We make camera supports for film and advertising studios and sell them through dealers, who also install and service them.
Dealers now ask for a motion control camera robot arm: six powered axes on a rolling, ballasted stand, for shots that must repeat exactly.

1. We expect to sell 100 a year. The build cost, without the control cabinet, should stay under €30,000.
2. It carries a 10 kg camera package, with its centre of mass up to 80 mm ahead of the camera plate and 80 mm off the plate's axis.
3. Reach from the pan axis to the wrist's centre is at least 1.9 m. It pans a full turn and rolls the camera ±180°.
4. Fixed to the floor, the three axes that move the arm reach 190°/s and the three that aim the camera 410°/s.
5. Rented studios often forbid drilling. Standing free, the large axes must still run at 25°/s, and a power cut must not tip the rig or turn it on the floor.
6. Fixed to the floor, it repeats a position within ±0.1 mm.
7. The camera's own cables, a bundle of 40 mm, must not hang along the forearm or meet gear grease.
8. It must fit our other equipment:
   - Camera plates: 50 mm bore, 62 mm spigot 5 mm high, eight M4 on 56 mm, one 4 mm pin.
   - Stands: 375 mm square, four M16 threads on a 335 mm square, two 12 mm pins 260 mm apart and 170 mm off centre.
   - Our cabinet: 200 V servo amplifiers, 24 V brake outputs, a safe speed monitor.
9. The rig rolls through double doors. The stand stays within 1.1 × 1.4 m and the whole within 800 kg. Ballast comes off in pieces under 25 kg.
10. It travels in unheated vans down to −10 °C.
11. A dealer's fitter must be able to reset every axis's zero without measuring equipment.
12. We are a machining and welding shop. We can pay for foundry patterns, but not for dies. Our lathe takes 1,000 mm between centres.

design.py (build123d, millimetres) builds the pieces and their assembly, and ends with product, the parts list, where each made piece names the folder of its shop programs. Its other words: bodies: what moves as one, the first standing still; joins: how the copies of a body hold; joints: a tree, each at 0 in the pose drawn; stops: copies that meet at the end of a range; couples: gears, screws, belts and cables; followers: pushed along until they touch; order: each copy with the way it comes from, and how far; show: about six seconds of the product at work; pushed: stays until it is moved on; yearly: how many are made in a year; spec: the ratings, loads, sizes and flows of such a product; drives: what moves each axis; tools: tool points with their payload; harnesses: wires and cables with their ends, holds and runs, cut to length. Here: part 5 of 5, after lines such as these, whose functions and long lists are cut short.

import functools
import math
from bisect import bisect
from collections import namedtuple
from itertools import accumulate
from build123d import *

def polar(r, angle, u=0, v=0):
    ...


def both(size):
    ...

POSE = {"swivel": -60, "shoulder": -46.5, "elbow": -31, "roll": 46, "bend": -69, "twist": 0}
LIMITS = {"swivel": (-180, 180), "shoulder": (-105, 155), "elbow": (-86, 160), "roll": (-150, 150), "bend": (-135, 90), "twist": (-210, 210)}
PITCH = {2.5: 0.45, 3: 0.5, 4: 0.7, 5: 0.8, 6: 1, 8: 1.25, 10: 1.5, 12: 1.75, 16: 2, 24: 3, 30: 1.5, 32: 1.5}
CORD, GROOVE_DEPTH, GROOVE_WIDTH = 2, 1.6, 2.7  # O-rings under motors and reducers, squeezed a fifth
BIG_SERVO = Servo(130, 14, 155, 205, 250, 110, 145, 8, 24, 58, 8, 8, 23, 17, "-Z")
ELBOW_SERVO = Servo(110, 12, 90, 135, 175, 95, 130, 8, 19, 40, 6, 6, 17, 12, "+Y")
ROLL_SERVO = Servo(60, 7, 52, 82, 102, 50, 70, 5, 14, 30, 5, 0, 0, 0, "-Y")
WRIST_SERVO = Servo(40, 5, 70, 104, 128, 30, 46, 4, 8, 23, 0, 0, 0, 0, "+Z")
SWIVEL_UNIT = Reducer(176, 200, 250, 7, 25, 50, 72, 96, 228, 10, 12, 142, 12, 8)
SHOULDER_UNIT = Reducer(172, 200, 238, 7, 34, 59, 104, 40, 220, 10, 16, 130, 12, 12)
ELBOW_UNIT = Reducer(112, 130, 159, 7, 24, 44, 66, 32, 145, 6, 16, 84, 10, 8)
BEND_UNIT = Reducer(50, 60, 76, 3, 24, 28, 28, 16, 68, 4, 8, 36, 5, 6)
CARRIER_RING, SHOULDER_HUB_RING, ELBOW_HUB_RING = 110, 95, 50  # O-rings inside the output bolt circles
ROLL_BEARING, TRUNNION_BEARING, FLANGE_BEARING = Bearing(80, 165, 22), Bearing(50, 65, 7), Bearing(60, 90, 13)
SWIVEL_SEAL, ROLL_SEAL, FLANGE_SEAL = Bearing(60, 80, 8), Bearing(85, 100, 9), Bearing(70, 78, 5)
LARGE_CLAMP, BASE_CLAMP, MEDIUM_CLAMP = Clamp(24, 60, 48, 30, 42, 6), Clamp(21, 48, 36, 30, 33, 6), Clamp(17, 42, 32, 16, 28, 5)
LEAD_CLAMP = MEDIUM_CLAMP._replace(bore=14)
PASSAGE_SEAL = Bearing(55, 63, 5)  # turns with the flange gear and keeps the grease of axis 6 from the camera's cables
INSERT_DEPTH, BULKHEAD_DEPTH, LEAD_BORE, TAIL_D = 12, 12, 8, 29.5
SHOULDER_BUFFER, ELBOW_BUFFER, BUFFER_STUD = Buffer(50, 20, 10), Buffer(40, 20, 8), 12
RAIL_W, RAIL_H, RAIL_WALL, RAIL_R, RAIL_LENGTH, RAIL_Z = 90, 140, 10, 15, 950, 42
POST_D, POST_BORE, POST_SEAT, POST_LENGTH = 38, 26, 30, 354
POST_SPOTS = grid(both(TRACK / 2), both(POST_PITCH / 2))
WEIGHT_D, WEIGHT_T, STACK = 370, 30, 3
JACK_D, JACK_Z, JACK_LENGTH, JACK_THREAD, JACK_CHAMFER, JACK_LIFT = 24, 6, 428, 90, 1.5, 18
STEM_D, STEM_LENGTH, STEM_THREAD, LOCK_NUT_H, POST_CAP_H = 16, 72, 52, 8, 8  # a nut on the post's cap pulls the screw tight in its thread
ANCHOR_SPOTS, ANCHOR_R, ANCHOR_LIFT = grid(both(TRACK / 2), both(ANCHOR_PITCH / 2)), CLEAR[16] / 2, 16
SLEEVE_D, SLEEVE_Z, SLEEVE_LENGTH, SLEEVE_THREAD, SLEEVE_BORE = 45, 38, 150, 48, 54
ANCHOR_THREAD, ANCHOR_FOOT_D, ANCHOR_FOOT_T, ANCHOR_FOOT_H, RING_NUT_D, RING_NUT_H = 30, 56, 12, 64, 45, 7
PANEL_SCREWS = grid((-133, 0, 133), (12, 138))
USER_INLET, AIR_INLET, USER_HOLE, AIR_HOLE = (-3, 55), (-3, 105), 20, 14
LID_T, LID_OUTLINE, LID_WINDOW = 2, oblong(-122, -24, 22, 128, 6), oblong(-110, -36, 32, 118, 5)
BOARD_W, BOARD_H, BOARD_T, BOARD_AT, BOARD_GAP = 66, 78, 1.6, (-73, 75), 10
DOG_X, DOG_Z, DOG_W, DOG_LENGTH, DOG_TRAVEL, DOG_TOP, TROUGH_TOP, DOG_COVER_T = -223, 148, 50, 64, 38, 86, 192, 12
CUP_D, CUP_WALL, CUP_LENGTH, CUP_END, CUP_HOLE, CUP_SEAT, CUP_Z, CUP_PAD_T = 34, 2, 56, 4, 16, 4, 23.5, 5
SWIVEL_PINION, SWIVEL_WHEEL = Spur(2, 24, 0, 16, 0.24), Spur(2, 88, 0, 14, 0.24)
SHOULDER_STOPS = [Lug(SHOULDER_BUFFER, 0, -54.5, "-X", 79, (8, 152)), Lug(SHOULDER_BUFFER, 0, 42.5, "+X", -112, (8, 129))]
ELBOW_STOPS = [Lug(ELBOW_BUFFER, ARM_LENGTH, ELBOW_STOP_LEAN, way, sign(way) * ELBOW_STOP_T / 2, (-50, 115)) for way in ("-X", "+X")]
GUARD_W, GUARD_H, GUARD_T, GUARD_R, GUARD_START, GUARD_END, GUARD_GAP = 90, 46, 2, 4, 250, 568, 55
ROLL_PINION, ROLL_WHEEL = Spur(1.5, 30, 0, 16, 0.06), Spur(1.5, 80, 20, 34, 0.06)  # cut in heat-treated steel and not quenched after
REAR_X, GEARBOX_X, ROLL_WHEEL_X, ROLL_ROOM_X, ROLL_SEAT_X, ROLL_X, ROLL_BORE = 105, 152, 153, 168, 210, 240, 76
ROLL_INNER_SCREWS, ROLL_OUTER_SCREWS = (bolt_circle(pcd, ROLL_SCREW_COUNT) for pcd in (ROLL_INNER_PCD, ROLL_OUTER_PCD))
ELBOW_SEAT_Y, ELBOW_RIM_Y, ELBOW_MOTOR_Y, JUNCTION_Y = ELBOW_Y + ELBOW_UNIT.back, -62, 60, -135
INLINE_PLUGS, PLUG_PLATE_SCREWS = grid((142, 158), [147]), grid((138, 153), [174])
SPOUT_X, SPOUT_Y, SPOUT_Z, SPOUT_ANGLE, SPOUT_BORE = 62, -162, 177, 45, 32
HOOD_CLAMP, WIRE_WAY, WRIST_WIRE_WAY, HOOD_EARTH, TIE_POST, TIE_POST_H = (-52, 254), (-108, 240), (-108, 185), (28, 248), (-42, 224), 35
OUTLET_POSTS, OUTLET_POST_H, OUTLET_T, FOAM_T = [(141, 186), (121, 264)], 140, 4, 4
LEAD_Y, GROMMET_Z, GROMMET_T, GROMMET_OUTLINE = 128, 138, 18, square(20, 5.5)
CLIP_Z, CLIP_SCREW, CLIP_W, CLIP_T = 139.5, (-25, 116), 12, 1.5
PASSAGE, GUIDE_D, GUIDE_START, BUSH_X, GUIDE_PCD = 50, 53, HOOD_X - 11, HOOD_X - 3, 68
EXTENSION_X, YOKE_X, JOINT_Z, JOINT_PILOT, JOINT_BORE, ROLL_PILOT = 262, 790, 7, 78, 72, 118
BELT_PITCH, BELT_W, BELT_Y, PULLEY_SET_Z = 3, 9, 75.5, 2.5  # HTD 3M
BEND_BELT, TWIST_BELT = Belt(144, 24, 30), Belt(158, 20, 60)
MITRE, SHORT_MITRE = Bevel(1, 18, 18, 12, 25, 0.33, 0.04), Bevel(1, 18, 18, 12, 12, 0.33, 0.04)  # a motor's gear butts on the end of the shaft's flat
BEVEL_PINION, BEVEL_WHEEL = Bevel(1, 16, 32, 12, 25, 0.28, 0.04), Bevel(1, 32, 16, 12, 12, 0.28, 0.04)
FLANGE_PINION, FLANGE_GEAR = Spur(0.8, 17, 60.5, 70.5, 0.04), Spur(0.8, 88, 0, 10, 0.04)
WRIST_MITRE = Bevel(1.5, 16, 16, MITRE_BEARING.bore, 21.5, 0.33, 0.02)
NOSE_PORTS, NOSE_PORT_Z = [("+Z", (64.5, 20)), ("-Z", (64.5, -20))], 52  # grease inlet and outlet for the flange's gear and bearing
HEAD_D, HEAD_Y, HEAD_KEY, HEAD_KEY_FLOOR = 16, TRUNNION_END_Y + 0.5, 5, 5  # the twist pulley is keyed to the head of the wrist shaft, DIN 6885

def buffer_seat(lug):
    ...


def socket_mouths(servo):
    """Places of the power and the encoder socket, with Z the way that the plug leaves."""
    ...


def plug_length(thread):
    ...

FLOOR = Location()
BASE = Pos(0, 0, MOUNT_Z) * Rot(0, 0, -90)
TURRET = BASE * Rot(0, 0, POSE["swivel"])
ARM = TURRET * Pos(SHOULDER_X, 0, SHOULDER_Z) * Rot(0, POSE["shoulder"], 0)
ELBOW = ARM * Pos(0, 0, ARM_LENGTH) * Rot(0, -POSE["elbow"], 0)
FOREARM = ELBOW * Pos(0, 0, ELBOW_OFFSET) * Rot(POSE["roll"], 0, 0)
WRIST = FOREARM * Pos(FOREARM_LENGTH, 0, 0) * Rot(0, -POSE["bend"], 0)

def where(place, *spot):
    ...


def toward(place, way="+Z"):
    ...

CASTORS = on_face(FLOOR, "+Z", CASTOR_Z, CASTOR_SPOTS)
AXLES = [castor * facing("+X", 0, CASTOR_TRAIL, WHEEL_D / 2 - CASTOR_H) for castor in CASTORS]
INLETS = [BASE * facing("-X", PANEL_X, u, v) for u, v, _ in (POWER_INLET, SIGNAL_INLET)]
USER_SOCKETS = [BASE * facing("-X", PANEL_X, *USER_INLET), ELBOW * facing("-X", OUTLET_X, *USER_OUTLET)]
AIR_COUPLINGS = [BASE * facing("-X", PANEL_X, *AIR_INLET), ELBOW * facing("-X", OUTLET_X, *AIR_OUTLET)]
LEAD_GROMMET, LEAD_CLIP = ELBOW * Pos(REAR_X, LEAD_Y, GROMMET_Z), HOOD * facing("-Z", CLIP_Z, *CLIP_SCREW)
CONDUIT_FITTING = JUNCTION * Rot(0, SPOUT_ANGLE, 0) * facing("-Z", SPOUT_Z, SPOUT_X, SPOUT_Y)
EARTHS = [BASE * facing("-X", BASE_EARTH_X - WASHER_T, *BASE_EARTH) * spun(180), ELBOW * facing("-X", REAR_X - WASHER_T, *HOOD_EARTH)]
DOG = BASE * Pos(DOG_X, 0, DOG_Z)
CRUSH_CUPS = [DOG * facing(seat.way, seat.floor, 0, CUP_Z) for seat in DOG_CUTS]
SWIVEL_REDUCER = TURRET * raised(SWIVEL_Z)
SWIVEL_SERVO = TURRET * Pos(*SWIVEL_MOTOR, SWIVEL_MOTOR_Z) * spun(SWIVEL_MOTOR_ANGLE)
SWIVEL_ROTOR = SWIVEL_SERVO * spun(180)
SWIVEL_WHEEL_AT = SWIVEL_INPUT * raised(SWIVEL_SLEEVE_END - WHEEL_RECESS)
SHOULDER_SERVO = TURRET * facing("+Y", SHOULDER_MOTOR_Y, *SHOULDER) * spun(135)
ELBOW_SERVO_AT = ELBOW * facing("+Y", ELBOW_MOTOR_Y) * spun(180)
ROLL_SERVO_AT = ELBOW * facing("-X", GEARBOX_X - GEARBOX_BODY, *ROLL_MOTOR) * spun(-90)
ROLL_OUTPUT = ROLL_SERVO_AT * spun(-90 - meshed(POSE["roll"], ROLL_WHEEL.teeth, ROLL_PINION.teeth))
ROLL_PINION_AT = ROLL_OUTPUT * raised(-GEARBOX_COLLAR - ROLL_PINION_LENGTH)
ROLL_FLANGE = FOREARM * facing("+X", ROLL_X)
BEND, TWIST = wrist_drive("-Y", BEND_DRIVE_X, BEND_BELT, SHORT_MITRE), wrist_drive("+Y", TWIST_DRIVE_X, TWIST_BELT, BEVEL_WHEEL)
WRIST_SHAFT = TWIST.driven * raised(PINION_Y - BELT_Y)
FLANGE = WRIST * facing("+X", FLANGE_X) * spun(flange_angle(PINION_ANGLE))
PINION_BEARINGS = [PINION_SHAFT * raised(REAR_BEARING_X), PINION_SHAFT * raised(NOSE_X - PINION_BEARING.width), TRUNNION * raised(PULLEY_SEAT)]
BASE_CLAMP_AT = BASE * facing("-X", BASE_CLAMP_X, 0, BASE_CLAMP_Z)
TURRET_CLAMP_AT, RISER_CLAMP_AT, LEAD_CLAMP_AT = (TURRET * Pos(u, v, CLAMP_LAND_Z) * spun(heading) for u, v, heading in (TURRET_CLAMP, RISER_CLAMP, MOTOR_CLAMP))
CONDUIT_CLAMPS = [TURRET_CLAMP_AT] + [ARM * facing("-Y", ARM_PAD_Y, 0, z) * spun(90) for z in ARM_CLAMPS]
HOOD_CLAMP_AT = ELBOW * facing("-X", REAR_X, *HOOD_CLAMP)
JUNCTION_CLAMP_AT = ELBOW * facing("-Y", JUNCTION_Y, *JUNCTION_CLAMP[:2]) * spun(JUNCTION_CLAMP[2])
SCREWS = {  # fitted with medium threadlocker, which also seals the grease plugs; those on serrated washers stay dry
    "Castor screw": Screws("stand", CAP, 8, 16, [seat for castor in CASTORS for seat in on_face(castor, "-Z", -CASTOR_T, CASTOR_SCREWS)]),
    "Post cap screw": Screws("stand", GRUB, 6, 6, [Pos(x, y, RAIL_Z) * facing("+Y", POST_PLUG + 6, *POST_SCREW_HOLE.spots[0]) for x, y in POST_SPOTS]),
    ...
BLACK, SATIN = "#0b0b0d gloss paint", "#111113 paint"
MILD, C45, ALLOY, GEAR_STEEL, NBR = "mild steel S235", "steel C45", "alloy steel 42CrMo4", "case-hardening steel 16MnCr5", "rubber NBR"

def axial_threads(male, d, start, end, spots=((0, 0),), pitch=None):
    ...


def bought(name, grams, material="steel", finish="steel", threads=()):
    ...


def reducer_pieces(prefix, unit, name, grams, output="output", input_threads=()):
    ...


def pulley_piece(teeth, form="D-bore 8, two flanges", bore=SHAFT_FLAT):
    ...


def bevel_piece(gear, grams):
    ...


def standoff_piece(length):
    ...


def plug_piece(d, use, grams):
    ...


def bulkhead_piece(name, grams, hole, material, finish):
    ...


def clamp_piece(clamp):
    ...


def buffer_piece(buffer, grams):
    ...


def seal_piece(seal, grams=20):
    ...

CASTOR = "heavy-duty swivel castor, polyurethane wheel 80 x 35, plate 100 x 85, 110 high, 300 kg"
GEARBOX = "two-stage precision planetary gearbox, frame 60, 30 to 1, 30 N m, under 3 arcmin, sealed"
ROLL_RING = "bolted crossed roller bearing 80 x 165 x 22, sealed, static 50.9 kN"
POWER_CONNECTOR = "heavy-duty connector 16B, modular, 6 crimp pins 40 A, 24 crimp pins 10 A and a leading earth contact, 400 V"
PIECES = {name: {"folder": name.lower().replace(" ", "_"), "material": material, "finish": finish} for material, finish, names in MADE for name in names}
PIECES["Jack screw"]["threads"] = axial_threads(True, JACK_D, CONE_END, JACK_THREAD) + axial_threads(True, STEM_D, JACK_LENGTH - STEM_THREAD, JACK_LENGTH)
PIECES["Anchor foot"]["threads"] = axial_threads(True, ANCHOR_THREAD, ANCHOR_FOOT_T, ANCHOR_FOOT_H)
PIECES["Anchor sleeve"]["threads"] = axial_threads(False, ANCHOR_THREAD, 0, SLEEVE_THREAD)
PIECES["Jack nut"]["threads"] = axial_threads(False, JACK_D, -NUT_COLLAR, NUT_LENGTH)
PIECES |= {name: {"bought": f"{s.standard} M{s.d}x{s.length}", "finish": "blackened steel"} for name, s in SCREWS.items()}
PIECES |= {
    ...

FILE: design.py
    **reducer_pieces("Shoulder", SHOULDER_UNIT, "cycloidal reducer size 160, 156 to 1, 1600 N m, with angular main bearings and seal", 22100),
    **reducer_pieces("Elbow", ELBOW_UNIT, "cycloidal reducer size 42, 141 to 1, 412 N m, with angular main bearings and seal", 6300),
    "Roll reducer case": bought(GEARBOX, 900), "Roll reducer output": bought(GEARBOX, 450), "Roll reducer input": bought(GEARBOX, 70),
    "Roll bearing outer": bought(ROLL_RING, 1479, "bearing steel"),
    "Roll bearing inner": bought(ROLL_RING, 1121, "bearing steel", threads=axial_threads(False, 5, 0, ROLL_BEARING.width, ROLL_INNER_SCREWS)),
    **reducer_pieces("Bend", BEND_UNIT, "flat cycloidal reducer size 60, 63 to 1, 37 N m, sealed, with crossed roller bearing", 600),
    "Weight plate": bought("cast iron weight plate 20 kg, 370 x 30", 20000, "cast iron", BLACK),
    "Castor plate": bought(CASTOR, 450, finish="blackened steel"), "Castor fork": bought(CASTOR, 480, finish="blackened steel"), "Wheel": bought(CASTOR, 600, "cast iron", "black plastic"),
    "Base pin": {"bought": "ISO2338 12x30"}, "Foot pin": {"bought": "ISO2338 4x20"}, "Forearm pin": {"bought": "ISO2338 6x20"},
    "Nose pin": {"bought": "ISO2338 4x10"}, "Bend pin": bought("hardened and ground diamond dowel pin 4 x 10, shank s6, head g6", 0.8),
    "Wheel shim": bought("shim ring DIN 988 8 x 14 x 1", 0.8), "Pinion shim": bought("shim ring DIN 988 8 x 14 x 0.5", 0.4), "Mitre shim": bought("shim ring DIN 988 15 x 21 x 0.5", 0.7),
    "Diamond pin": bought("hardened and ground diamond dowel pin 12 x 30, shank s6, head g6", 21), "Base washer": {"bought": "ISO7089 M16"}, "Jack lock nut": {"bought": "ISO4035 M16", "finish": "zinc steel"},
    "Anchor lock nut": bought("slotted lock nut KM6, M30 x 1.5", 43, finish="blackened steel", threads=axial_threads(False, ANCHOR_THREAD, 0, RING_NUT_H)),
    "Pulley set screw": {"bought": "ISO4026 M4x4"}, "Earth washer": bought("serrated lock washer DIN 6798 A 5.3", 0.3, finish="zinc steel"),
    "Board standoff": bought("hexagon standoff M3 x 10, tapped through", 1.5, "brass", "brass", axial_threads(False, 3, 0, BOARD_GAP)),
    "Guard post": standoff_piece(GUARD_GAP), "Outlet post": standoff_piece(OUTLET_POST_H), "Tie post": standoff_piece(TIE_POST_H),
    "Power inlet": bought(POWER_CONNECTOR, 130, "aluminium", "dark grey paint"), "Power insert": bought(POWER_CONNECTOR, 90, "PC", "grey plastic"),
    "Signal inlet": bought("heavy-duty connector 10B, 42 crimp pins, 10 A 250 V", 110, "aluminium", "dark grey paint"),
    "Signal insert": bought("heavy-duty connector 10B, 42 crimp pins, 10 A 250 V", 65, "PC", "grey plastic"),
    "User socket": bulkhead_piece("circular panel connector, 17 ways, solder cups, with cap", 35, USER_HOLE, "aluminium", "nickel"),
    "Air coupling": bulkhead_piece("bulkhead push-in fitting M14 for 6 mm hose", 25, AIR_HOLE, "brass", "nickel"),
    "Lead grommet": bought("slit cable grommet 20 x 20 x 18, bore 8", 7, NBR, "black rubber"), "Lead clip": bought("cushioned P-clip 8, 12 wide, for M5", 5, finish="blackened steel"),
    "Conduit fitting": bulkhead_piece("conduit fitting M32 x 1.5 for corrugated conduit of 22 bore", 12, SPOUT_BORE, "PA6", "black plastic"),
    "Socket nut": bought("lock nut M20 x 1.5", 6, "brass", "nickel", axial_threads(False, USER_HOLE, 0, 4, pitch=1.5)),
    "Coupling nut": bought("lock nut M14 x 1.5", 3, "brass", "nickel", axial_threads(False, AIR_HOLE, 0, 4, pitch=1.5)),
    "Main plug": plug_piece(BIG_SERVO.socket, "power", 90), "Main encoder plug": plug_piece(BIG_SERVO.signal, "signal", 45),
    "Elbow plug": plug_piece(ELBOW_SERVO.socket, "power", 45), "Elbow encoder plug": plug_piece(ELBOW_SERVO.signal, "signal", 20),
    "Pulley key": bought("parallel key DIN 6885 B 5 x 5 x 8", 1.6),
    "Main key": bought("parallel key DIN 6885 A 8 x 7 x 40", 17), "Elbow key": bought("parallel key DIN 6885 A 6 x 6 x 28", 8), "Roll key": bought("parallel key DIN 6885 A 5 x 5 x 20", 4),
    **{f"{name} O-ring": {"bought": f"ORING {bore}x{CORD}"} for name, bore in {
        "Main": BIG_SERVO.pilot, "Elbow": ELBOW_SERVO.pilot, "Roll": ROLL_SERVO.pilot, "Main case": SWIVEL_UNIT.body, "Elbow case": ELBOW_UNIT.body,
        "Carrier": CARRIER_RING, "Shoulder hub": SHOULDER_HUB_RING, "Elbow hub": ELBOW_HUB_RING, "Tube": GUIDE_D}.items()},
    "Swivel seal": seal_piece(SWIVEL_SEAL), "Roll seal": seal_piece(ROLL_SEAL), "Flange seal": seal_piece(FLANGE_SEAL), "Passage seal": seal_piece(PASSAGE_SEAL, 7),
    "Passage sleeve": bought("hardened and ground inner ring IR 50 x 55 x 20, without oil hole", 64, "bearing steel"),
    "Grease nipple": bought("short cone-head grease nipple M6", 3, finish="zinc steel", threads=axial_threads(True, 6, 0, -5.5)),
    "Shoulder buffer": buffer_piece(SHOULDER_BUFFER, 85), "Elbow buffer": buffer_piece(ELBOW_BUFFER, 55),
    "Cup pad": bought("push-in polyurethane buffer 34 x 5, 95 Shore A", 6, "TPU", "black rubber"),
    "Base clamp": clamp_piece(BASE_CLAMP), "Conduit clamp": clamp_piece(LARGE_CLAMP), "Lead clamp": clamp_piece(LEAD_CLAMP),
    "Sleeve clamp": clamp_piece(MEDIUM_CLAMP),
    "Mitre gear": bevel_piece(MITRE, 11), "Short mitre gear": bevel_piece(SHORT_MITRE, 5), "Wrist mitre gear": bevel_piece(WRIST_MITRE, 20),
    "Bevel pinion": bevel_piece(BEVEL_PINION, 8), "Bevel wheel": bevel_piece(BEVEL_WHEEL, 17),
    "Bend drive pulley": pulley_piece(BEND_BELT.driver), "Bend pulley": pulley_piece(BEND_BELT.driven, "D-bore 8, one flange"),
    "Twist drive pulley": pulley_piece(TWIST_BELT.driver), "Twist pulley": pulley_piece(TWIST_BELT.driven, "bore 16 with keyway, one flange, recessed to order", HEAD_KEY_FLOOR + HEAD_KEY),
    **{name: bought(f"timing belt HTD 3M, 9 wide, endless, {belt.teeth * BELT_PITCH} long", 9, "rubber", "black rubber") | {"flexible": True}
       for name, belt in (("Bend belt", BEND_BELT), ("Twist belt", TWIST_BELT))},
    **{f"{name} bearing {ring}": piece for ring in ("inner", "outer") for name, piece in (
        ("Foot", {"bought": "BEARING 626"}), ("Shaft", {"bought": "BEARING 698"}), ("Pinion", {"bought": "BEARING 608"}), ("Mitre", {"bought": "BEARING 6902"}),
        ("Trunnion", bought("thin section bearing 50 x 65 x 7, radial, sealed, 6.2 kN", 26, "bearing steel")),
        ("Flange", bought("crossed roller bearing 60 x 90 x 13, split outer ring, 24.3 kN", 150, "bearing steel")))},
}

# ---------------------------------------------------------------- Bodies and joints


def copies(name, *numbers):
    return [f"{name}-{k}" for k in numbers]


def first(*names):
    return [f"{name}-1" for name in names]


def screw_copies(name):
    return copies(name, *range(1, len(SCREWS[name].seats) + 1))


def motor_case(prefix, k=1):
    return [f"{prefix} motor {part}-{k}" for part in ("stator", "brake", "encoder")]


CORNERS = (1, 2, 3, 4)
BODIES = {
    "stand": first("Deck", "Column", "Base", "Swivel reducer carrier"),
    "turret": [*first("Turret", "Swivel reducer case", "Swivel seal", "Shoulder reducer case", "Sleeve clamp", "Lead clamp", "Conduit clamp"), *motor_case("Main", 1), *motor_case("Main", 2),
               *copies("Main O-ring", 1, 2), *copies("Main case O-ring", 1, 2), *copies("Main plug", 1, 2), *copies("Main encoder plug", 1, 2), *copies("Grease nipple", 1, 2)],
    "lower arm": [*first("Lower arm", "Shoulder reducer output", "Elbow reducer output", "Harness guard"), *first("Shoulder hub O-ring", "Elbow hub O-ring"),
                  *copies("Shoulder buffer", 1, 2), *copies("Elbow buffer", 1, 2), *copies("Guard post", *CORNERS), *copies("Conduit clamp", 2, 3)],
    "elbow housing": [*first("Elbow housing", "Elbow reducer case", "Elbow O-ring", "Motor hood", "Junction cover", "Roll reducer case", "Roll seal", "Lead grommet", "Lead clip", "Conduit fitting"),
                      *first("Elbow case O-ring", "Roll O-ring", "Roll bearing outer", "Elbow plug", "Elbow encoder plug", "Tie post", "Outlet plate", "Outlet gasket", "Hood gasket"),
                      *first("Tube bush", "Tube O-ring", "Junction gasket", "Access gasket", "Access lid"), *copies("Outlet post", 1, 2), "Earth washer-2", "Grease nipple-3",
                      *motor_case("Elbow"), *motor_case("Roll"), "Socket nut-2", "User socket-2", "Air coupling-2", "Coupling nut-2", "Lead clamp-2", "Sleeve clamp-2", "Plug plate-1"],
    "forearm": [*first("Forearm extension", "Roll bearing inner", "Roll wheel", "Roll flange", "Guide tube", "Tube mouth", "Joint ring", "Hatch gasket", "Forearm hatch", "Yoke",
                       "Left yoke cover", "Right yoke cover", "Bend belt", "Twist belt", "Bend reducer case", "Trunnion bearing outer"),
                *motor_case("Wrist", 1), *motor_case("Wrist", 2), *copies("Bend pin", 3, 4),
                *[copy for name in ("Forearm pin", "Yoke gasket", "Drive block", "Block gasket", "Block lid", "Motor shim", "Shaft bearing outer", "Foot bearing outer")
                  for copy in copies(name, 1, 2)]],
    "wrist": [*first("Wrist body", "Bend reducer output", "Trunnion", "Trunnion bearing inner", "Bearing spacer", "Wrist nose", "Flange bearing outer", "Bearing retainer", "Flange seal"),
              *first("Passage sleeve", "Mitre bearing outer", "Nose pin", "Mesh eccentric"), *copies("Pinion bearing outer", 1, 2, 3), *copies("Bend pin", 1, 2)],
    "flange": first("Tool flange", "Flange gear", "Passage seal", "Flange bearing inner"),
    "swivel input": first("Swivel reducer input", "Swivel wheel"),
    "swivel rotor": first("Main motor rotor", "Main key", "Swivel pinion"),
    "shoulder rotor": ["Main motor rotor-2", "Main key-2", "Shoulder reducer input-1"],
    "elbow rotor": first("Elbow motor rotor", "Elbow key", "Elbow reducer input"),

    "roll pinion": [*first("Roll reducer output", "Roll pinion"), "Roll key-2"],
    "roll rotor": first("Roll motor rotor", "Roll key", "Roll reducer input"),
    "bend input": [*first("Bend reducer input", "Bend pulley"), "Pulley set screw-2"],
    "bend shaft": first("Cross shaft", "Short mitre gear", "Bend drive pulley", "Pulley set screw", "Shaft bearing inner", "Foot bearing inner", "Wheel shim"),
    "bend rotor": first("Wrist motor rotor", "Mitre gear"),
    "pinion shaft": [*first("Pinion shaft", "Wrist mitre gear", "Pinion shim"), *copies("Pinion bearing inner", 1, 2)],
    "wrist shaft": [*first("Wrist shaft", "Twist pulley", "Pulley key", "Mitre shim", "Mitre bearing inner"), "Wrist mitre gear-2", "Pulley set screw-4", "Pinion bearing inner-3"],
    "twist shaft": ["Cross shaft-2", *first("Bevel wheel", "Twist drive pulley"), "Pulley set screw-3", "Shaft bearing inner-2", "Foot bearing inner-2", "Wheel shim-2"],
    "twist rotor": ["Wrist motor rotor-2", "Bevel pinion-1"],
    "dog": ["Stop dog-1", *copies("Crush cup", 1, 2), *copies("Cup pad", 1, 2)],
    **{f"wheel {k}": copies("Wheel", k) for k in CORNERS},
    **{f"castor {k}": copies("Castor fork", k) for k in CORNERS},
    **{f"jack {k}": copies("Jack screw", k) for k in CORNERS},
    **{f"{body} {k}": copies(name, k) for body, name in (("jack lock", "Jack lock nut"), ("anchor", "Anchor foot"), ("anchor lock", "Anchor lock nut")) for k in CORNERS},
    **{f"foot {k}": [f"Jack foot-{k}", f"Foot pin-{k}", f"Foot sole-{k}"] for k in CORNERS},
}
for screw_name, screw_set in SCREWS.items():
    BODIES[screw_set.body] += screw_copies(screw_name)


def hinge(name, on, place, way="+Z", moves=None):
    joint = {"name": name, "type": "hinge", "on": on, "moves": moves or name, "at": where(place), "axis": toward(place, way)}
    return joint | ({"range": [limit - POSE[name] for limit in LIMITS[name]]} if name in LIMITS else {})


def locked_screw(name, k, spot, screw, nut, pair):
    """A foot that is wound up from the floor once its lock nut is backed off. Screw and nut are each a thread, its level and its travel."""
    foot, lock = ({"name": body, "type": "screw", "on": on, "moves": body, "at": (*spot, z), "axis": (0, 0, 1), "pitch": PITCH[d], "range": sorted((0, 360 * travel / PITCH[d]))}
                  for body, on, (d, z, travel) in ((f"{name} {k}", "stand", screw), (f"{name} lock {k}", f"{name} {k}", nut)))
    return [foot | {"holds_by": pair, "after": {lock["name"]: sum(lock["range"])}}, lock]


JOINTS = [
    hinge("swivel", "stand", SWIVEL_REDUCER, "+Z", "turret"),
    hinge("shoulder", "turret", ARM, "+Y", "lower arm"),
    hinge("elbow", "lower arm", ELBOW, "-Y", "elbow housing"),
    hinge("roll", "elbow housing", ROLL_FLANGE, "+Z", "forearm"),
    hinge("bend", "forearm", WRIST, "-Y", "wrist"),
    hinge("twist", "wrist", FLANGE, "+Z", "flange"),
    hinge("swivel input", "turret", SWIVEL_WHEEL_AT), hinge("swivel rotor", "turret", SWIVEL_SERVO), hinge("shoulder rotor", "turret", SHOULDER_SERVO),
    hinge("elbow rotor", "elbow housing", ELBOW_SERVO_AT), hinge("roll pinion", "elbow housing", ROLL_PINION_AT, "-Z"), hinge("roll rotor", "elbow housing", ROLL_SERVO_AT, "-Z"),
    hinge("bend input", "forearm", BEND.driven), hinge("bend shaft", "forearm", BEND.belt), hinge("bend rotor", "forearm", BEND.rotor),
    hinge("pinion shaft", "wrist", PINION_BEARINGS[0]), hinge("wrist shaft", "wrist", TWIST.driven),
    hinge("twist shaft", "forearm", TWIST.belt), hinge("twist rotor", "forearm", TWIST.rotor),
    {"name": "dog", "type": "slide", "on": "stand", "moves": "dog", "at": where(DOG, 0, 0, CUP_Z), "axis": toward(DOG, "+Y"), "range": both(DOG_TRAVEL)},
    *[hinge(f"castor {k}", "stand", castor) for k, castor in zip(CORNERS, CASTORS)],
    *[hinge(f"wheel {k}", f"castor {k}", axle) for k, axle in zip(CORNERS, AXLES)],
    *[joint for k, spot in zip(CORNERS, POST_SPOTS) for joint in locked_screw(
        "jack", k, spot, (JACK_D, RAIL_Z, JACK_LIFT), (STEM_D, RAIL_Z + POST_LENGTH + POST_CAP_H, 2), [f"Jack lock nut-{k}", f"Post cap-{k}"])],
    *[joint for k, spot in zip(CORNERS, ANCHOR_SPOTS) for joint in locked_screw(
        "anchor", k, spot, (ANCHOR_THREAD, SLEEVE_Z, ANCHOR_LIFT), (ANCHOR_THREAD, SLEEVE_Z, -ANCHOR_LIFT), [f"Anchor lock nut-{k}", f"Anchor sleeve-{k}"])],
    *[hinge(f"foot {k}", f"jack {k}", Pos(*spot, JACK_Z)) for k, spot in zip(CORNERS, POST_SPOTS)],
]


def through_unit(follows, drive, ratio, prefix, output="output"):
    return {"follows": follows, "drive": drive, "ratio": ratio, "between": first(f"{prefix} reducer input", f"{prefix} reducer {output}"), "unit": True}


def through_gears(follows, drive, follower, driver, *between):
    return {"follows": follows, "drive": drive, "ratio": -driver.teeth / follower.teeth, "between": between}


COUPLES = [
    through_unit("swivel input", "swivel", 36.75, "Swivel", "carrier"),
    through_gears("swivel rotor", "swivel input", SWIVEL_PINION, SWIVEL_WHEEL, "Swivel pinion-1", "Swivel wheel-1"),
    through_unit("shoulder rotor", "shoulder", 156, "Shoulder"),
    through_unit("elbow rotor", "elbow", 141, "Elbow"),
    through_gears("roll pinion", "roll", ROLL_PINION, ROLL_WHEEL, "Roll pinion-1", "Roll wheel-1"),
    through_unit("roll rotor", "roll pinion", 30, "Roll"),
    through_unit("bend input", "bend", -63, "Bend"),
    {"follows": "bend shaft", "drive": "bend input", "between": first("Bend drive pulley", "Bend pulley"), "belt": "Bend belt-1"},
    through_gears("bend rotor", "bend shaft", MITRE, SHORT_MITRE, "Mitre gear-1", "Short mitre gear-1"),
    through_gears("pinion shaft", "twist", FLANGE_PINION, FLANGE_GEAR, "Pinion shaft-1", "Flange gear-1"),
    through_gears("wrist shaft", "pinion shaft", WRIST_MITRE, WRIST_MITRE, "Wrist mitre gear-2", "Wrist mitre gear-1"),
    {"follows": "twist shaft", "drive": "wrist shaft", "between": first("Twist drive pulley", "Twist pulley"), "belt": "Twist belt-1"},
    through_gears("twist rotor", "twist shaft", BEVEL_PINION, BEVEL_WHEEL, "Bevel pinion-1", "Bevel wheel-1"),
]
WRIST_BEARINGS = [  # kind, copy, shaft and seat
    *[(name, k, f"Cross shaft-{k}", f"Drive block-{k}") for name in ("Shaft", "Foot") for k in (1, 2)],
    ("Pinion", 3, "Wrist shaft-1", "Trunnion-1"), ("Mitre", 1, "Wrist mitre gear-2", "Trunnion-1"),
    *[("Pinion", k, "Pinion shaft-1", "Wrist body-1") for k in (1, 2)], ("Trunnion", 1, "Trunnion-1", "Yoke-1"),
]
PRESSED = [  # dowels and lip seals are drawn without their oversize
    *[(f"Foot pin-{k}", f"Jack foot-{k}") for k in CORNERS],
    *[pair for k in (1, 2) for pair in ((f"Cup pad-{k}", f"Crush cup-{k}"), (f"Bend pin-{k}", "Wrist body-1"))],
    first("Base pin", "Top plate"), first("Diamond pin", "Top plate"), first("Passage seal", "Flange gear"),
    *[(f"{name} bearing inner-{k}", shaft) for name, k, shaft, _ in WRIST_BEARINGS],
    first("Cable tube", "Base"), first("Swivel seal", "Turret"), first("Roll seal", "Elbow housing"), first("Flange seal", "Bearing retainer"),
    first("Nose pin", "Wrist body"), first("Forearm pin", "Roll flange"), *[(pin, "Yoke-1") for pin in ("Forearm pin-2", "Bend pin-3", "Bend pin-4")],
]
BONDED = [  # with retaining compound; gears and pulleys drive through their flats and keys
    *[(f"Jack nut-{k}", f"Post-{k}") for k in CORNERS], *[(cup, "Stop dog-1") for cup in copies("Crush cup", 1, 2)],
    *[(f"{name} bearing outer-{k}", seat) for name, k, _, seat in WRIST_BEARINGS],
    first("Mitre gear", "Wrist motor rotor"), ("Bevel pinion-1", "Wrist motor rotor-2"), first("Short mitre gear", "Cross shaft"), ("Bevel wheel-1", "Cross shaft-2"),
    ("Wrist mitre gear-2", "Wrist shaft-1"), first("Wrist mitre gear", "Pinion shaft"), first("Guide tube", "Tube mouth"), first("Passage sleeve", "Wrist body"),
    first("Bend drive pulley", "Cross shaft"), ("Twist drive pulley-1", "Cross shaft-2"), first("Bend pulley", "Bend reducer input"), first("Twist pulley", "Wrist shaft"),
]
WELDED = [  # MAG fillet welds
    ("Rail-1", "Deck-1"), ("Rail-2", "Deck-1"), first("Column", "Deck"), first("Top plate", "Column"),
    *[(f"{name}-{k}", f"Rail-{(k + 1) // 2}") for k in CORNERS for name in ("Post", "Rail cap", "Castor pad", "Anchor sleeve")],
]
JOINS = [[*pair, "press"] for pair in PRESSED] + [[*pair, "weld"] for pair in WELDED] + [[*pair, "glue"] for pair in BONDED]
JOINS += [[liner, "Cable tube-1", "snap"] for liner in copies("Tube liner", 1, 2)]
JOINS += [["Outlet gasket-1", "Outlet plate-1", "glue"]]  # self-adhesive
JOINS += [[f"Foot sole-{k}", f"Jack foot-{k}", "glue"] for k in CORNERS]
JOINS += [[f"Weight plate-{k}", f"Weight plate-{k - 4}" if k > 4 else f"Rail-{(k + 1) // 2}", "rests"] for k in range(1, 4 * STACK + 1)]

# ---------------------------------------------------------------- Order of assembly


def put(names, place=None, way="+Z", travel=60):
    step = {"put": [names] if isinstance(names, str) else list(names)}
    return step | ({"from": toward(place, way), "travel": travel} if place is not None else {})


def path(place, *moves):
    return {"path": [tuple(Vector(toward(place, way)) * far) for way, far in moves]}


def fasten(name, travel=0):
    return put(screw_copies(name), SCREWS[name].seats[0], travel=max(SCREWS[name].length + 5, travel))


def fasten_singly(name):
    return [fasten(name) | {"put": [copy]} for copy in screw_copies(name)]


def aside(name, steps, place, way, travel):
    return [{"group": name, "steps": steps}, put(f"@{name}", place, way, travel)]


def motor(prefix, k=1):
    return put([*motor_case(prefix, k), f"{prefix} motor rotor-{k}"])


def rings(name, k=1):
    return [f"{name} bearing inner-{k}", f"{name} bearing outer-{k}"]


def wrist_drive_steps(name, k, drive, pinion, wheel):
    """A motor and its bevel stage are built on their block, which then enters the yoke from the side."""
    return aside(f"{name} drive", [
        put(f"Drive block-{k}"), put(rings("Shaft", k), drive.block, "-Z"), put(f"Wheel shim-{k}", drive.block, "-Z"), put(wheel, drive.block, "+X"),
        put(f"Cross shaft-{k}", drive.block), put(rings("Foot", k), drive.block, "-Z"),
        put(f"{name} drive pulley-1", drive.block), put(f"Pulley set screw-{2 * k - 1}", drive.belt, "+X", 20), put(f"Motor shim-{k}", drive.motor),
        *aside(f"{name} motor", [motor("Wrist", k), put(pinion, drive.motor, "-Z")], drive.motor, "+Z", 40), fasten(f"{name} motor screw"),
        put(f"Block gasket-{k}", drive.block, "+X"), put(f"Block lid-{k}", drive.block, "+X"), fasten(f"{name} lid screw"), fasten(f"{name} grease plug"),
    ], drive.block, "+Z", 80) + [fasten(f"{name} block screw")]


ORDER = [
    put("Deck-1"), put("Rail-1", FLOOR, "-X"), put("Rail-2", FLOOR, "+X"), put("Column-1", FLOOR), put("Top plate-1", FLOOR),
    put(copies("Post", *CORNERS) + copies("Anchor sleeve", *CORNERS), FLOOR, travel=160), put(copies("Rail cap", 1, 3), FLOOR, "-Y"), put(copies("Rail cap", 2, 4), FLOOR, "+Y"),
    put(copies("Castor pad", *CORNERS), FLOOR, "-Z", 100), put(copies("Jack nut", *CORNERS), FLOOR, "-Z"), put(copies("Jack screw", *CORNERS), FLOOR, travel=JACK_LENGTH),
    put(copies("Jack foot", *CORNERS), FLOOR, "-Z"), put(copies("Foot pin", *CORNERS), FLOOR, "+X", 40), put(copies("Foot sole", *CORNERS), FLOOR, "-Z"),
    *[put([f"Castor plate-{k}", f"Castor fork-{k}", f"Wheel-{k}"], FLOOR, "-Z", 120) for k in CORNERS], fasten("Castor screw"),
    *[step for k in CORNERS for step in aside(f"anchor foot {k}", [put(f"Anchor foot-{k}"), put(f"Anchor lock nut-{k}", FLOOR)], FLOOR, "-Z", 60)],
    put(first("Base pin", "Diamond pin"), FLOOR),
    *aside("swivel", [
        put("Turret-1"), put("Swivel seal-1", BASE, "-Z", 80), put("Main case O-ring-1", BASE, "-Z"), fasten("Swivel grease plug", 20),
        *aside("swivel reducer", [put(first("Swivel reducer case", "Swivel reducer carrier", "Swivel reducer input")), put("Swivel wheel-1", BASE), fasten("Swivel wheel screw")], BASE, "-Z", 90),
        fasten("Swivel case screw"), fasten("Turret side screw"),
        *aside("base", [
            put("Base-1"), put("Carrier O-ring-1", BASE, travel=90),
            *aside("dog", [put("Stop dog-1"), *[put(f"{name}-{k}", cup) for name in ("Crush cup", "Cup pad") for k, cup in enumerate(CRUSH_CUPS, 1)]], BASE, "+Z", 60),
            put("Dog cover-1", BASE), fasten("Dog screw"),
        ], BASE, "-Z", 100),
        fasten("Carrier screw"), put("Cable tube-1", BASE, "-Z", 280), put("Tube liner-1", BASE, "-Z", 140), put("Tube liner-2", BASE, travel=40), fasten("Swivel drain plug"),
    ], BASE, "+Z", 60),
    put(copies("Base washer", *CORNERS), FLOOR), fasten("Base bolt"),
    *[put(copies("Weight plate", *[4 * layer + k for k in CORNERS]), FLOOR, travel=260 - layer * WEIGHT_T) for layer in range(STACK)],
    put(copies("Post cap", *CORNERS), FLOOR), fasten("Post cap screw"), put(copies("Jack lock nut", *CORNERS), FLOOR),
    put("Main O-ring-1", BASE),
    *aside("swivel motor", [motor("Main", 1), put("Main key-1", SWIVEL_ROTOR, "+X"), put("Swivel pinion-1", BASE, "-Z"), fasten("Swivel set screw")], BASE, "+Z", 100),
    fasten("Swivel motor screw"),
    put("Main case O-ring-2", TURRET, "-Y"), put(first("Shoulder reducer case", "Shoulder reducer output"), TURRET, "-Y", 100), fasten("Shoulder case screw"),
    put(copies("Grease nipple", 1, 2), TURRET, "+Y", 20), put("Main O-ring-2", TURRET, "+Y"),
    *aside("shoulder motor", [motor("Main", 2), put("Main key-2", SHOULDER_SERVO, "+X"), put("Shoulder reducer input-1", TURRET, "-Y"), fasten("Shoulder gear screw")], TURRET, "+Y", 140),
    fasten("Shoulder motor screw"),
    *aside("lower arm", [
        put("Lower arm-1"), put(first("Shoulder hub O-ring", "Elbow hub O-ring"), ARM, "+Y"),
        *[put(f"{name} buffer-{k}", ARM * buffer_seat(lug), travel=20) for name, stops in (("Shoulder", SHOULDER_STOPS), ("Elbow", ELBOW_STOPS)) for k, lug in enumerate(stops, 1)],
    ], ARM, "-Y", 80),
    fasten("Shoulder hub screw"), fasten("Arm drain plug", 60),
    *aside("elbow", [
        put("Elbow housing-1"), put("Elbow case O-ring-1", ELBOW, "-Y"), put("Roll O-ring-1", ELBOW, "-X"),
        fasten("Elbow grease plug", 40), fasten("Roll drain plug"), fasten("Elbow lug screw"), put("Grease nipple-3", ELBOW, "+Y", 20),
        put(first("Elbow reducer case", "Elbow reducer output"), ELBOW, "-Y", 80), fasten("Elbow case screw"), put("Elbow O-ring-1", ELBOW, "+Y"),
        *aside("elbow motor", [motor("Elbow"), put("Elbow key-1", ELBOW_SERVO_AT, "+X"), put("Elbow reducer input-1", ELBOW, "-Y"), fasten("Elbow gear screw")], ELBOW, "+Y", 140),
        fasten("Elbow motor screw"), put("Roll seal-1", ELBOW, "+X", 100),
        *aside("roll bearing", [put(rings("Roll")), put("Roll wheel-1", ELBOW, "-X"), fasten("Roll wheel screw", 60)], ELBOW, "+X", 100), fasten("Roll bearing screw"),
        *aside("roll motor", [motor("Roll"), put("Roll key-1", ROLL_SERVO_AT, "+X"), put(first("Roll reducer case", "Roll reducer input", "Roll reducer output"), ELBOW, "+X"),
                              put("Roll key-2", ROLL_OUTPUT, "+X"), put("Roll pinion-1", ELBOW, "+X"), fasten("Roll set screw")], ELBOW, "-X", 100),
        fasten("Roll mesh screw"), fasten("Roll motor screw"), put("Roll flange-1", ELBOW, "+X"), fasten("Roll hub screw", 60), put("Forearm pin-1", ELBOW, "+X"),
        put(["Tie post-1", *copies("Outlet post", 1, 2)], ELBOW, "-X"),
        *aside("outlets", [put("Outlet plate-1"), put(["User socket-2", "Air coupling-2"], ELBOW, "-X"), put(["Socket nut-2", "Coupling nut-2"], ELBOW, "+X"),
                           put("Outlet gasket-1", ELBOW, "-X")], ELBOW, "-X", 60),
        fasten("Outlet screw"),
    ], ELBOW, "+Y", 60),
    fasten("Elbow hub screw"), put(copies("Guard post", *CORNERS), ARM, "-Y"), put("Junction gasket-1", ELBOW, "-Y"),
    *aside("junction", [put("Junction cover-1"), put("Conduit fitting-1", CONDUIT_FITTING)], ELBOW, "-Y", 60), fasten("Junction screw"),
    put("Forearm extension-1", FOREARM, "+X"), *fasten_singly("Extension screw"), put("Joint ring-1", FOREARM, "+X"),
    *aside("yoke", [put("Yoke-1"), put("Forearm pin-2", FOREARM, "-X"), put(copies("Bend pin", 3, 4), FOREARM, "-Y")], FOREARM, "+X", 60), *fasten_singly("Yoke screw"),
    *aside("guide", [put("Guide tube-1"), put("Tube mouth-1", FOREARM, "+X")], FOREARM, "+X", 1300), fasten("Guide tube screw"),
    *aside("wrist", [
        put("Wrist body-1"), put(first("Nose pin", "Passage sleeve"), WRIST, "+X"), put(copies("Bend pin", 1, 2), WRIST, "-Y"), fasten("Wrist grease plug"),
        put("Wrist mitre gear-1") | path(WRIST, ("-X", 11), ("+Y", 40)),
        *aside("pinion shaft", [put("Pinion shaft-1"), *[put(names, WRIST, "-X") for names in (rings("Pinion", 2), "Bearing spacer-1", rings("Pinion", 1), "Pinion shim-1")]], WRIST, "+X", 70),
        put("Wrist nose-1", WRIST, "+X"),
        *aside("flange", [put("Bearing retainer-1"), put("Flange seal-1", WRIST, "+X"), put("Tool flange-1", WRIST, "+X"), put(rings("Flange"), WRIST, "-X"),
                          put("Flange gear-1", WRIST, "-X"), fasten("Flange gear screw"), put("Passage seal-1", WRIST, "-X")], WRIST, "+X", 60),
        put("Mesh eccentric-1", WRIST, "-X", 30), fasten("Eccentric screw"), fasten("Nose screw"),
        *[put(f"Flange grease plug-{k}", WRIST, way, 15) for k, (way, _) in enumerate(NOSE_PORTS, 1)],
    ], FOREARM, "+X", 150),
    *aside("bend reducer", [put(first("Bend reducer case", "Bend reducer output", "Bend reducer input"))], WRIST, "-Y", 60), fasten("Bend case screw"), fasten("Bend hub screw"),
    put("Bend pulley-1", BEND.driven), put("Pulley set screw-2", BEND.driven, "+X", 14),
    *aside("trunnion", [
        put("Trunnion-1"), put(rings("Trunnion"), WRIST, "-Y"),
        # Each small bearing is pressed onto its shaft or gear on the bench, by its inner ring, and then slides into the trunnion.
        *aside("wrist shaft", [put("Wrist shaft-1"), put(rings("Pinion", 3), WRIST, "-Y")], WRIST, "+Y", 60),
        *aside("mitre gear", [put("Wrist mitre gear-2"), put("Mitre shim-1", WRIST, "+Y"), put(rings("Mitre"), WRIST, "+Y")], WRIST, "-Y", 60),
        put("Pulley key-1", WRIST_SHAFT, "+X"),
    ], WRIST, "+Y", 60),
    fasten("Trunnion screw"), put("Twist pulley-1", TWIST.driven), put("Pulley set screw-4", TWIST.driven, "+X", 21),
    # Each endless belt is hooked over its small pulley, slid onto the large one and tensioned by sliding the block
    *wrist_drive_steps("Bend", 1, BEND, "Mitre gear-1", "Short mitre gear-1"), {"put": ["Bend belt-1"], "in_place": "wound"},
    *wrist_drive_steps("Twist", 2, TWIST, "Bevel pinion-1", "Bevel wheel-1"), {"put": ["Twist belt-1"], "in_place": "wound"},
    # The clamps' halves are laid round the harness and then screwed down, that in the base through the panel's window.
    put("Base clamp-1") | path(BASE, ("-X", 60), ("+Z", 20), ("-X", 140)),
    put(first("Conduit clamp", "Sleeve clamp", "Lead clamp"), BASE), put(copies("Conduit clamp", 2, 3), ARM, "-Y"),
    put("Sleeve clamp-2") | path(ELBOW, ("-Y", 8), ("-X", 12), ("-Y", 80)), put("Lead grommet-1", ELBOW, "-X", 30),
    put("Earth washer-1", BASE, "-X"), put("Earth washer-2", ELBOW, "-X"), put("Lead clamp-2", ELBOW, "-X"),
    fasten("Base clamp screw", 200), fasten("Base earth screw", 60), fasten("Turret clamp screw"), put(copies("Lead clamp screw", 3, 4), TURRET),
    put(copies("Lead clamp screw", 1, 2)) | path(TURRET, ("+Z", 60), ("-X", 300)), fasten("Arm clamp screw"), fasten("Junction clamp screw"), fasten("Hood clamp screw"), fasten("Elbow earth screw"),
    # The wrist's plugs are latched into their plate in the hand, and it then enters by the junction cover's window.
    put("Plug plate-1") | path(ELBOW, ("-Y", 45), ("+X", 10), ("+Z", 10), ("-Y", 40)), fasten("Plug plate screw"),
    *[put(plug, SWIVEL_SERVO, "-Z", 15) for plug in first("Main plug", "Main encoder plug")], put(first("Elbow plug", "Elbow encoder plug"), ELBOW, "+Z", 15),
    *[put(plug) | path(SHOULDER_SERVO, ("-Z", 12), ("+X", 30), ("+Z", 200)) for plug in ("Main plug-2", "Main encoder plug-2")],
    put("Panel gasket-1", BASE, "-X"),
    *aside("panel", [put("Connector panel-1"), put(first("Power inlet", "Power insert"), BASE, "-X"), put(first("Signal inlet", "Signal insert"), BASE, "-X"), fasten("Inlet screw"),
                     put(first("User socket", "Air coupling"), BASE, "-X"), put(first("Socket nut", "Coupling nut"), BASE, "+X")], BASE, "-X", 60),
    put(copies("Earth washer", *range(3, 3 + len(PANEL_SCREWS))), BASE, "-X"), fasten("Panel screw"),
    *aside("battery", [put("Battery lid-1"), put(copies("Board standoff", *CORNERS), BASE, "+X"), fasten("Standoff screw"), put("Battery board-1", BASE, "+X"), fasten("Board screw")], BASE, "-X", 60),
    fasten("Lid screw"),
    put("Hood gasket-1", ELBOW, "-X", 180), put("Motor hood-1", ELBOW, "-X", 180), fasten("Hood screw"), fasten("Hood side screw"), put("Lead clip-1", LEAD_CLIP, travel=20), fasten("Lead clip screw"),
    *aside("tube bush", [put("Tube bush-1"), put("Tube O-ring-1", ELBOW, "+X")], ELBOW, "-X", 30), fasten("Tube bush screw"),
    put("Access gasket-1", ELBOW, "-Y"), put("Access lid-1", ELBOW, "-Y"), fasten("Access screw"),
    put("Harness guard-1", ARM, "-Y"), fasten("Guard screw"),
    put("Hatch gasket-1", FOREARM, "+Y"), put("Forearm hatch-1", FOREARM, "+Y"), fasten("Hatch screw"),
    put("Yoke gasket-1", FOREARM, "+Y"), put("Left yoke cover-1", FOREARM, "+Y"), fasten("Left cover screw"),
    put("Yoke gasket-2", FOREARM, "-Y"), put("Right yoke cover-1", FOREARM, "-Y"), fasten("Right cover screw"),
]

# ---------------------------------------------------------------- Wiring
# The controller stands in a cabinet of its own, with the breakers and fuses of every rail.
# Its two-channel stop is of category 1: the amplifiers ramp the axes down, and only then do the contactors open and the brakes fall.
# When the mains fail, the amplifiers' DC link and a buffered 24 V supply carry the same ramp.
# Rail                 Source                      Current             Reaches
# 200 V three-phase    amplifiers 1 and 2          18 A, 50 A peak     swivel and shoulder motors: power inlet, 4 mm2, M23 plugs
# 200 V three-phase    amplifier 3                 7 A, 17 A peak      elbow motor: power inlet, AWG16, M17 plug
# 200 V three-phase    amplifiers 4 to 6           1.6 A, 5.5 A peak   roll, bend and twist motors: power inlet, AWG22, Micro-Fit plugs
# 24 V                 six brake outputs           0.5 A each          the brake in each motor, beside its phases, AWG24
# 5 V                  six encoder inputs          0.15 A each         the encoder in each motor: signal inlet, three screened twisted pairs
# 3.6 V                battery board               0.1 mA each         the turn counter in each encoder, on the second of those pairs
# Each motor's phases are twisted together, and each screen has a drain wire with a pin of its own at both ends.
# Earth comes in on the power inlet's leading contact and goes from one welded splice to the base, the elbow housing and every motor.
# A screened cable of sixteen user cores and one air line run from the base panel to the outlets at the motor hood.


def at(place, spot=(0, 0, 0), **ways):
    return {"at": where(place, *spot)} | {word: toward(place, way) for word, way in ways.items()}


def clamped(copy, place, clamp):
    return {"by": copy} | at(place, (0, 0, clamp.height / 2), along="+X")


def led(link, *spots):
    return [where(link, *spot) for spot in spots]


def motor_ends(axis, prefix, k, servo, place, *plugs):
    """A motor's two plugs differ in size."""
    ends = {}
    for name, part, piece, d, mouth, plug in zip(("motor", "encoder"), ("brake", "encoder"), ("plug", "encoder plug"), (servo.socket, servo.signal), socket_mouths(servo), plugs):
        end = {"on": f"{prefix} motor {part}-{k}", "by": plug, "fitted_in_place": True}
        if d:
            end |= {"drawn": f"{prefix} {piece}-{k}"} | at(place * mouth, (0, 0, plug_length(d)), out="+Z")
        elif servo is WRIST_SERVO:
            end |= {"on": f"{prefix} motor encoder-{k}", "keyed": "marker sleeves; each pair comes out of its own cheek"} | at(place * mouth, out="+Z", row="+Y")
        else:
            end |= at(place * mouth, out="+Z", row="+X")
        ends[f"{name}{axis}"] = end
    return ends


def motor_wires(axis, start, pins, end, first_pin=1):
    """Three phases and two brake wires."""
    size, amps = PHASES[axis]
    cores = [(f"{phase}{axis}", size, colour, amps) for phase, colour in zip("UVW", ("red", "white", "blue"))]
    cores += [(f"BRAKE{axis}+", "AWG24", "yellow", 0.5), (f"BRAKE{axis}-", "AWG24", "brown", 0.5)]
    return [[net, f"{start}.{pin}", f"{end}.{first_pin + k}", f"{size} PTFE flex {colour}", load] for k, (pin, (net, size, colour, load)) in enumerate(zip(pins, cores))]


def earth_wire(start, end, size):
    return ["PE", start, end, f"{size} PTFE flex green-yellow", 0]


def encoder_cable(axis, start, start_pin, end, end_pin=1):
    cores = [("+5V", "red", 0.15), ("0V", "black", 0.15), ("VBAT", "orange", 0.001), ("GND", "violet", 0.001), (f"DATA{axis}+", "blue", 0.02), (f"DATA{axis}-", "white", 0.02),
             ("SCREEN", "grey", 0)]
    return {"kind": "3x2x0.14 screened twisted pair robot cable with drain wire", "d": 4, "from": start, "to": end,
            "cores": [[net, str(start_pin + k), str(end_pin + k), colour, amps] for k, (net, colour, amps) in enumerate(cores)]}


def inline_ends(way, mates=None):
    """The two plug pairs in the plate of the junction box, at which the forearm's wiring parts from the arm's."""
    return {name: {"on": "Plug plate-1", "by": plug, "fitted_in_place": True} | at(ELBOW, (x, JUNCTION_Y - LID_T, z), out=way, row="+Z") | ({"mates": f"{mates}.{name}"} if mates else {})
            for name, plug, (x, z) in zip(("wrist power", "wrist signal"), ("Micro-Fit 2x6", "Nano-Fit 2x7"), INLINE_PLUGS)}


def covered(cover, *via):
    return {"via": via, "cover": cover}


PHASES = {1: ("4 mm2", 18), 2: ("4 mm2", 18), 3: ("AWG16", 7), 4: ("AWG22", 1.6), 5: ("AWG22", 1.6), 6: ("AWG22", 1.6)}
ENDS = {
    **{name: {"on": f"{kind} inlet-1", "drawn": f"{kind} insert-1", "by": "heavy-duty", "amps": amps, "keyed": "two sizes of housing"} | at(place, (0, 0, -INSERT_DEPTH), out="-Z")
       for name, kind, amps, place in zip(("power", "signal"), ("Power", "Signal"), (40, 10), INLETS)},
    **{f"user{k}": {"on": f"User socket-{k}", "by": "solder", "pitch": 1} | at(place, (0, 0, -BULKHEAD_DEPTH), out="-Z", row="+X") for k, place in enumerate(USER_SOCKETS, 1)},
    **{f"air{k}": {"on": f"Air coupling-{k}", "by": "fitting"} | at(place, (0, 0, -BULKHEAD_DEPTH), out="-Z") for k, place in enumerate(AIR_COUPLINGS, 1)},
    **{f"earth{k}": {"on": screw, "by": "ring M5"} | at(place, out="-X", row="+Z") for k, screw, place in zip((1, 2), first("Base earth screw", "Elbow earth screw"), EARTHS)},
    "earth": {"by": "splice"} | at(BASE, (-235, 95, 35), along="+X"),
    "cells": {"board": "Battery board-1", "ref": "J1"},
    **motor_ends(1, "Main", 1, BIG_SERVO, SWIVEL_SERVO, "M23 6", "M17 7"), **motor_ends(2, "Main", 2, BIG_SERVO, SHOULDER_SERVO, "M23 6", "M17 7"),
    **motor_ends(3, "Elbow", 1, ELBOW_SERVO, ELBOW_SERVO_AT, "M17 6", "M12 8"), **motor_ends(4, "Roll", 1, ROLL_SERVO, ROLL_SERVO_AT, "Micro-Fit 2x3", "JST GH 7"),
    **inline_ends("+Y"),
}
WRIST_ENDS = {**motor_ends(5, "Wrist", 1, WRIST_SERVO, BEND.motor, "Micro-Fit 2x3", "JST GH 7"), **motor_ends(6, "Wrist", 2, WRIST_SERVO, TWIST.motor, "Micro-Fit 2x3", "JST GH 7"),
              **inline_ends("-Y", "Arm harness")}
WIRES = [earth_wire("power.PE", "earth.1", "4 mm2"), earth_wire("earth.1", "earth1.1", "4 mm2"), earth_wire("earth.1", "earth2.1", "AWG16")]
CABLES = [{"kind": "PU hose", "d": 6, "from": "air1", "to": "air2"},
          {"kind": "16x0.08 screened robot cable with drain wire", "d": 5.5, "from": "user1", "to": "user2",
           "cores": [[f"USER{k}" if k < 17 else "SCREEN", str(k), str(k), "grey", 0.5 * (k < 17)] for k in range(1, 18)]}]
WRIST_WIRES, WRIST_CABLES = [], []
for n, (gauge, _) in PHASES.items():
    motor_end, motor_pin, encoder_end, encoder_pin = (f"motor{n}", 1, f"encoder{n}", 1) if n < 5 else ("wrist power", 6 * (n - 5) + 1, "wrist signal", 7 * (n - 5) + 1)
    WIRES += [*motor_wires(n, "power", (3 * n - 2, 3 * n - 1, 3 * n, 2 * n + 17, 2 * n + 18), motor_end, motor_pin), earth_wire("earth.1", f"{motor_end}.{motor_pin + 5}", gauge),
              ["VBAT", f"cells.{2 * n - 1}", f"signal.{7 * n - 4}", "AWG26 PTFE flex orange", 0.001], ["GND", f"cells.{2 * n}", f"signal.{7 * n - 3}", "AWG26 PTFE flex violet", 0.001]]
    CABLES.append(encoder_cable(n, "signal", 7 * n - 6, encoder_end, encoder_pin))
    if n >= 5:
        WRIST_WIRES += [*motor_wires(n, motor_end, range(motor_pin, motor_pin + 5), f"motor{n}"), earth_wire(f"{motor_end}.{motor_pin + 5}", f"motor{n}.6", gauge)]
        WRIST_CABLES.append(encoder_cable(n, encoder_end, encoder_pin, f"encoder{n}"))

HOLDS = {
    "panel": at(BASE, (-205, 45, 62), along="+X"),
    "base": clamped("Base clamp-1", BASE_CLAMP_AT, BASE_CLAMP),
    **{f"conduit{k}": clamped(f"Conduit clamp-{k}", place, LARGE_CLAMP) for k, place in enumerate(CONDUIT_CLAMPS, 1)},
    "turret": clamped("Lead clamp-1", LEAD_CLAMP_AT, LEAD_CLAMP),
    "riser": clamped("Sleeve clamp-1", RISER_CLAMP_AT, MEDIUM_CLAMP),
    "tail": at(CONDUIT_FITTING, (-15, 0, 120), along="+Z"),
    "fitting": {"by": "Conduit fitting-1"} | at(CONDUIT_FITTING, (0, 0, 4), along="+Z"),
    "junction": clamped("Sleeve clamp-2", JUNCTION_CLAMP_AT, MEDIUM_CLAMP),
    "hood": clamped("Lead clamp-2", HOOD_CLAMP_AT, LEAD_CLAMP),
    "grommet": {"by": "Lead grommet-1"} | at(LEAD_GROMMET, (GROMMET_T / 2, 0, 0), along="+Z"),
    "clip": {"by": "Lead clip-1", "after": "Lead clip-1"} | at(LEAD_CLIP, (0, CLIP_SCREW[1] - LEAD_Y, LEAD_BORE / 2 + CLIP_T), along="+X"),
}
WRIST_HOLDS = {
    "junction": at(ELBOW, (122, *WRIST_WIRE_WAY), along="+X"),
    "post": {"tie": "Tie post-1"} | at(ELBOW, (REAR_X - 24, -33.3, 219), along="+X"),
    "hatch": {"tie": "Guide tube-1"} | at(FOREARM, (700, 0, GUIDE_D / 2 + 5.5), along="+X"),
}
# In the base the harness lies in a flat, greased coil of a metre, which winds and unwinds as the turret turns.
# Outside the castings it runs in closed polyurethane sleeve or in conduit.
RUNS = [
    *[[end, length, "panel"] for end, length in (("power", 150), ("signal", 125), ("user1", 120), ("air1", 130), ("cells", 185))], covered("braid", "panel", 86, "base"),
    ["panel", 75, "earth", 100, "earth1"], ["hood", 75, "earth2"],
    covered("sleeve", "base", 1010, *led(BASE, *[(*polar(r, angle), z) for r, angle, z in ((118, -135, 80), (105, -90, 82), (100, -30, 80), (95, 30, 72), (85, 90, 60), (65, 150, 50))],
                                      (-10, 0, 70), (8, 8, 125), (8, 8, 245)), *led(TURRET, (16, 52, 286)), "turret"),
    covered("sleeve", "base", 1100, *led(BASE, *[(*polar(r, angle), z) for r, angle, z in ((122, -135, 45), (112, -90, 35), (108, -30, 28), (104, 30, 22), (96, 90, 20), (80, 160, 22))],
                                      (-35, -28, 50), (-8, -8, 125), (-8, -8, 245)), *led(TURRET, (-32, -32, 290)), "riser"),
    covered("sleeve", "turret", 280, *led(TURRET, (0, 185, 285), (-80, 190, 320), (-125, 150, 365)), "motor1"),
    ["turret", 385, *led(TURRET, (0, 195, 280), (-110, 185, 305), (-150, 128, 390)), "encoder1"],
    covered("sleeve", "turret", 190, "motor2"), ["turret", 220, "encoder2"],
    covered("sleeve", "riser", 122, *led(TURRET, (-92, -120, 270)), "conduit1"),
    covered("conduit 18", "conduit1", 700, *led(TURRET, (90, -162, 278), (195, -165, 325), (222, -165, 435), (150, -165, 525), (50, -160, 565)), "conduit2"),
    covered("conduit 18", "conduit2", 286, "conduit3"),
    covered("grey sleeve", "conduit3", 285, *led(ARM, (-22, -160, 640), (-45, -160, 715), (-10, -160, 775)), "tail"), covered("grey conduit 22", "tail", 120, "fitting"),
    covered("braid", "fitting", 122, "junction", 200, *led(ELBOW, (168, -135, 222), (135, -108, 238), (100, -105, 242)), "hood"),
    *[["junction", length, *led(ELBOW, (174, -140, 212), (x + 8, -112, 205), (x, -102, 165)), end] for end, length, (x, _) in zip(("wrist power", "wrist signal"), (155, 150), INLINE_PLUGS)],
    covered("ties", "hood", 175, *led(ELBOW, (52, 15, 266)), "motor4"), ["hood", 190, *led(ELBOW, (40, 15, 258)), "encoder4"],
    ["hood", 285, *led(ELBOW, (75, 80, 262), (45, 128, 232)), "user2"], ["hood", 265, *led(ELBOW, (75, 60, 266), (50, 115, 250)), "air2"],
    covered("sleeve", "hood", 280, *led(ELBOW, (88, 90, 252), (94, LEAD_Y, 205)), "grommet", 185, *led(ELBOW, (90, LEAD_Y, 98), (40, LEAD_Y, 122)), "clip"),
    covered("sleeve", "clip", 125, "motor3"), ["clip", 170, "encoder3"],
]
WRIST_RUNS = [
    *[[end, length, *led(ELBOW, (x, -172, 175), (x, -145, 208), (138, -112, 200)), "junction"] for end, length, (x, _) in zip(("wrist power", "wrist signal"), (150, 160), INLINE_PLUGS)],
    covered("sleeve", "junction", 150, *led(ELBOW, (80, -102, 187), (55, -62, 205)), "post", 644, *led(ELBOW, (250, -27, 218)), "hatch"),
    # These leads reach out of the cheeks, so that each drive is plugged in the hand before it enters.
    *[covered("ties", "hatch", 225, *led(FOREARM, (YOKE_X, 12 * side, 33), *[(x, y * side, z) for x, y, z in slack]), f"{name}{n}")
      for n, side in ((5, -1), (6, 1)) for name, slack in (("motor", [(808, 33, 14), (818, 40, -10), (830, 42, 8)]), ("encoder", [(822, 22, 44), (822, 42, 8)]))],
]

HARNESSES = [{"name": "Arm harness", "after": "Lead clamp-2", "ends": ENDS, "holds": HOLDS, "runs": RUNS, "wires": WIRES, "cables": CABLES},
             {"name": "Wrist harness", "after": "Guide tube screw-1", "ends": WRIST_ENDS, "holds": WRIST_HOLDS, "runs": WRIST_RUNS, "wires": WRIST_WIRES, "cables": WRIST_CABLES}]


def shot(seconds, *angles):
    """A key point of a camera move, in the controller's angles."""
    return {"move": {axis: angle - POSE[axis] for axis, angle in zip(POSE, angles)}, "seconds": seconds}


def drive(joint, prefix, k, rated, peak, speed):
    return {"joint": joint, "by": [f"{prefix} motor stator-{k}", f"{prefix} motor rotor-{k}"], "rated": rated, "peak": peak, "speed": speed, "brake": True}


product = {
    "name": "Six-axis motion-control camera arm on a ballasted dolly",
    "yearly": 100,
    "pieces": PIECES,
    "bodies": BODIES,
    "joins": JOINS,
    "joints": JOINTS,
    "couples": COUPLES,
    "followers": [{"joint": "dog", "between": first("Stop dog", "Turret"), "pushed": True}],
    "stops": [{"joint": "dog", "at": end, "between": [f"Cup pad-{k}", "Base-1"]} for k, end in zip((1, 2), both(DOG_TRAVEL))],
    # These are the drives' own limits. Planned moves keep axis 2 under 2100 N m, for the tilt of axis 1's bearings; its peak is left to emergency stops.
    # They need four M16 anchors in the floor (under 8 kN each at 1.5 times the peak), and a key switch in the cabinet that is turned once these are tight.
    # Without the key, a two-channel monitor holds axes 1 to 3 to 30 degrees a second. The brakes are sized for the free-standing rig: axis 1's gives
    # 1350 N m, where the soles hold 1470 at a friction of 0.4; axis 2's gives 1560 N m, and if it drops at that speed two feet lift by 2 mm at most.
    "drives": [drive("swivel", "Main", 1, 980, 2450, 197), drive("shoulder", "Main", 2, 1430, 4000, 190), drive("elbow", "Elbow", 1, 412, 1029, 210),
               drive("roll", "Roll", 1, 30, 60, 410), drive("bend", "Wrist", 1, 26, 60, 410), drive("twist", "Wrist", 2, 12, 24, 610) | {"with": "bend"}],
    "tools": [{"on": "Tool flange-1", "at": where(FLANGE), "payload_kg": 10}],
    "harnesses": HARNESSES,
    "order": ORDER,
    "show": [shot(1.5, -45, 10, -20, 75, -45, -75), shot(1.2, 0, 35, -5, 0, 40, 0), shot(1.2, 45, 10, -20, -75, -45, 75), shot(1.2, 15, -20, 15, 0, -60, 150), shot(1.4, *POSE.values())],
    "spec": {"grams": 720000,  # 280 kg arm; 200 kg dolly and 240 kg ballast are estimates
             "mates": [["Tool flange-1", "PCD 56"]]},
}
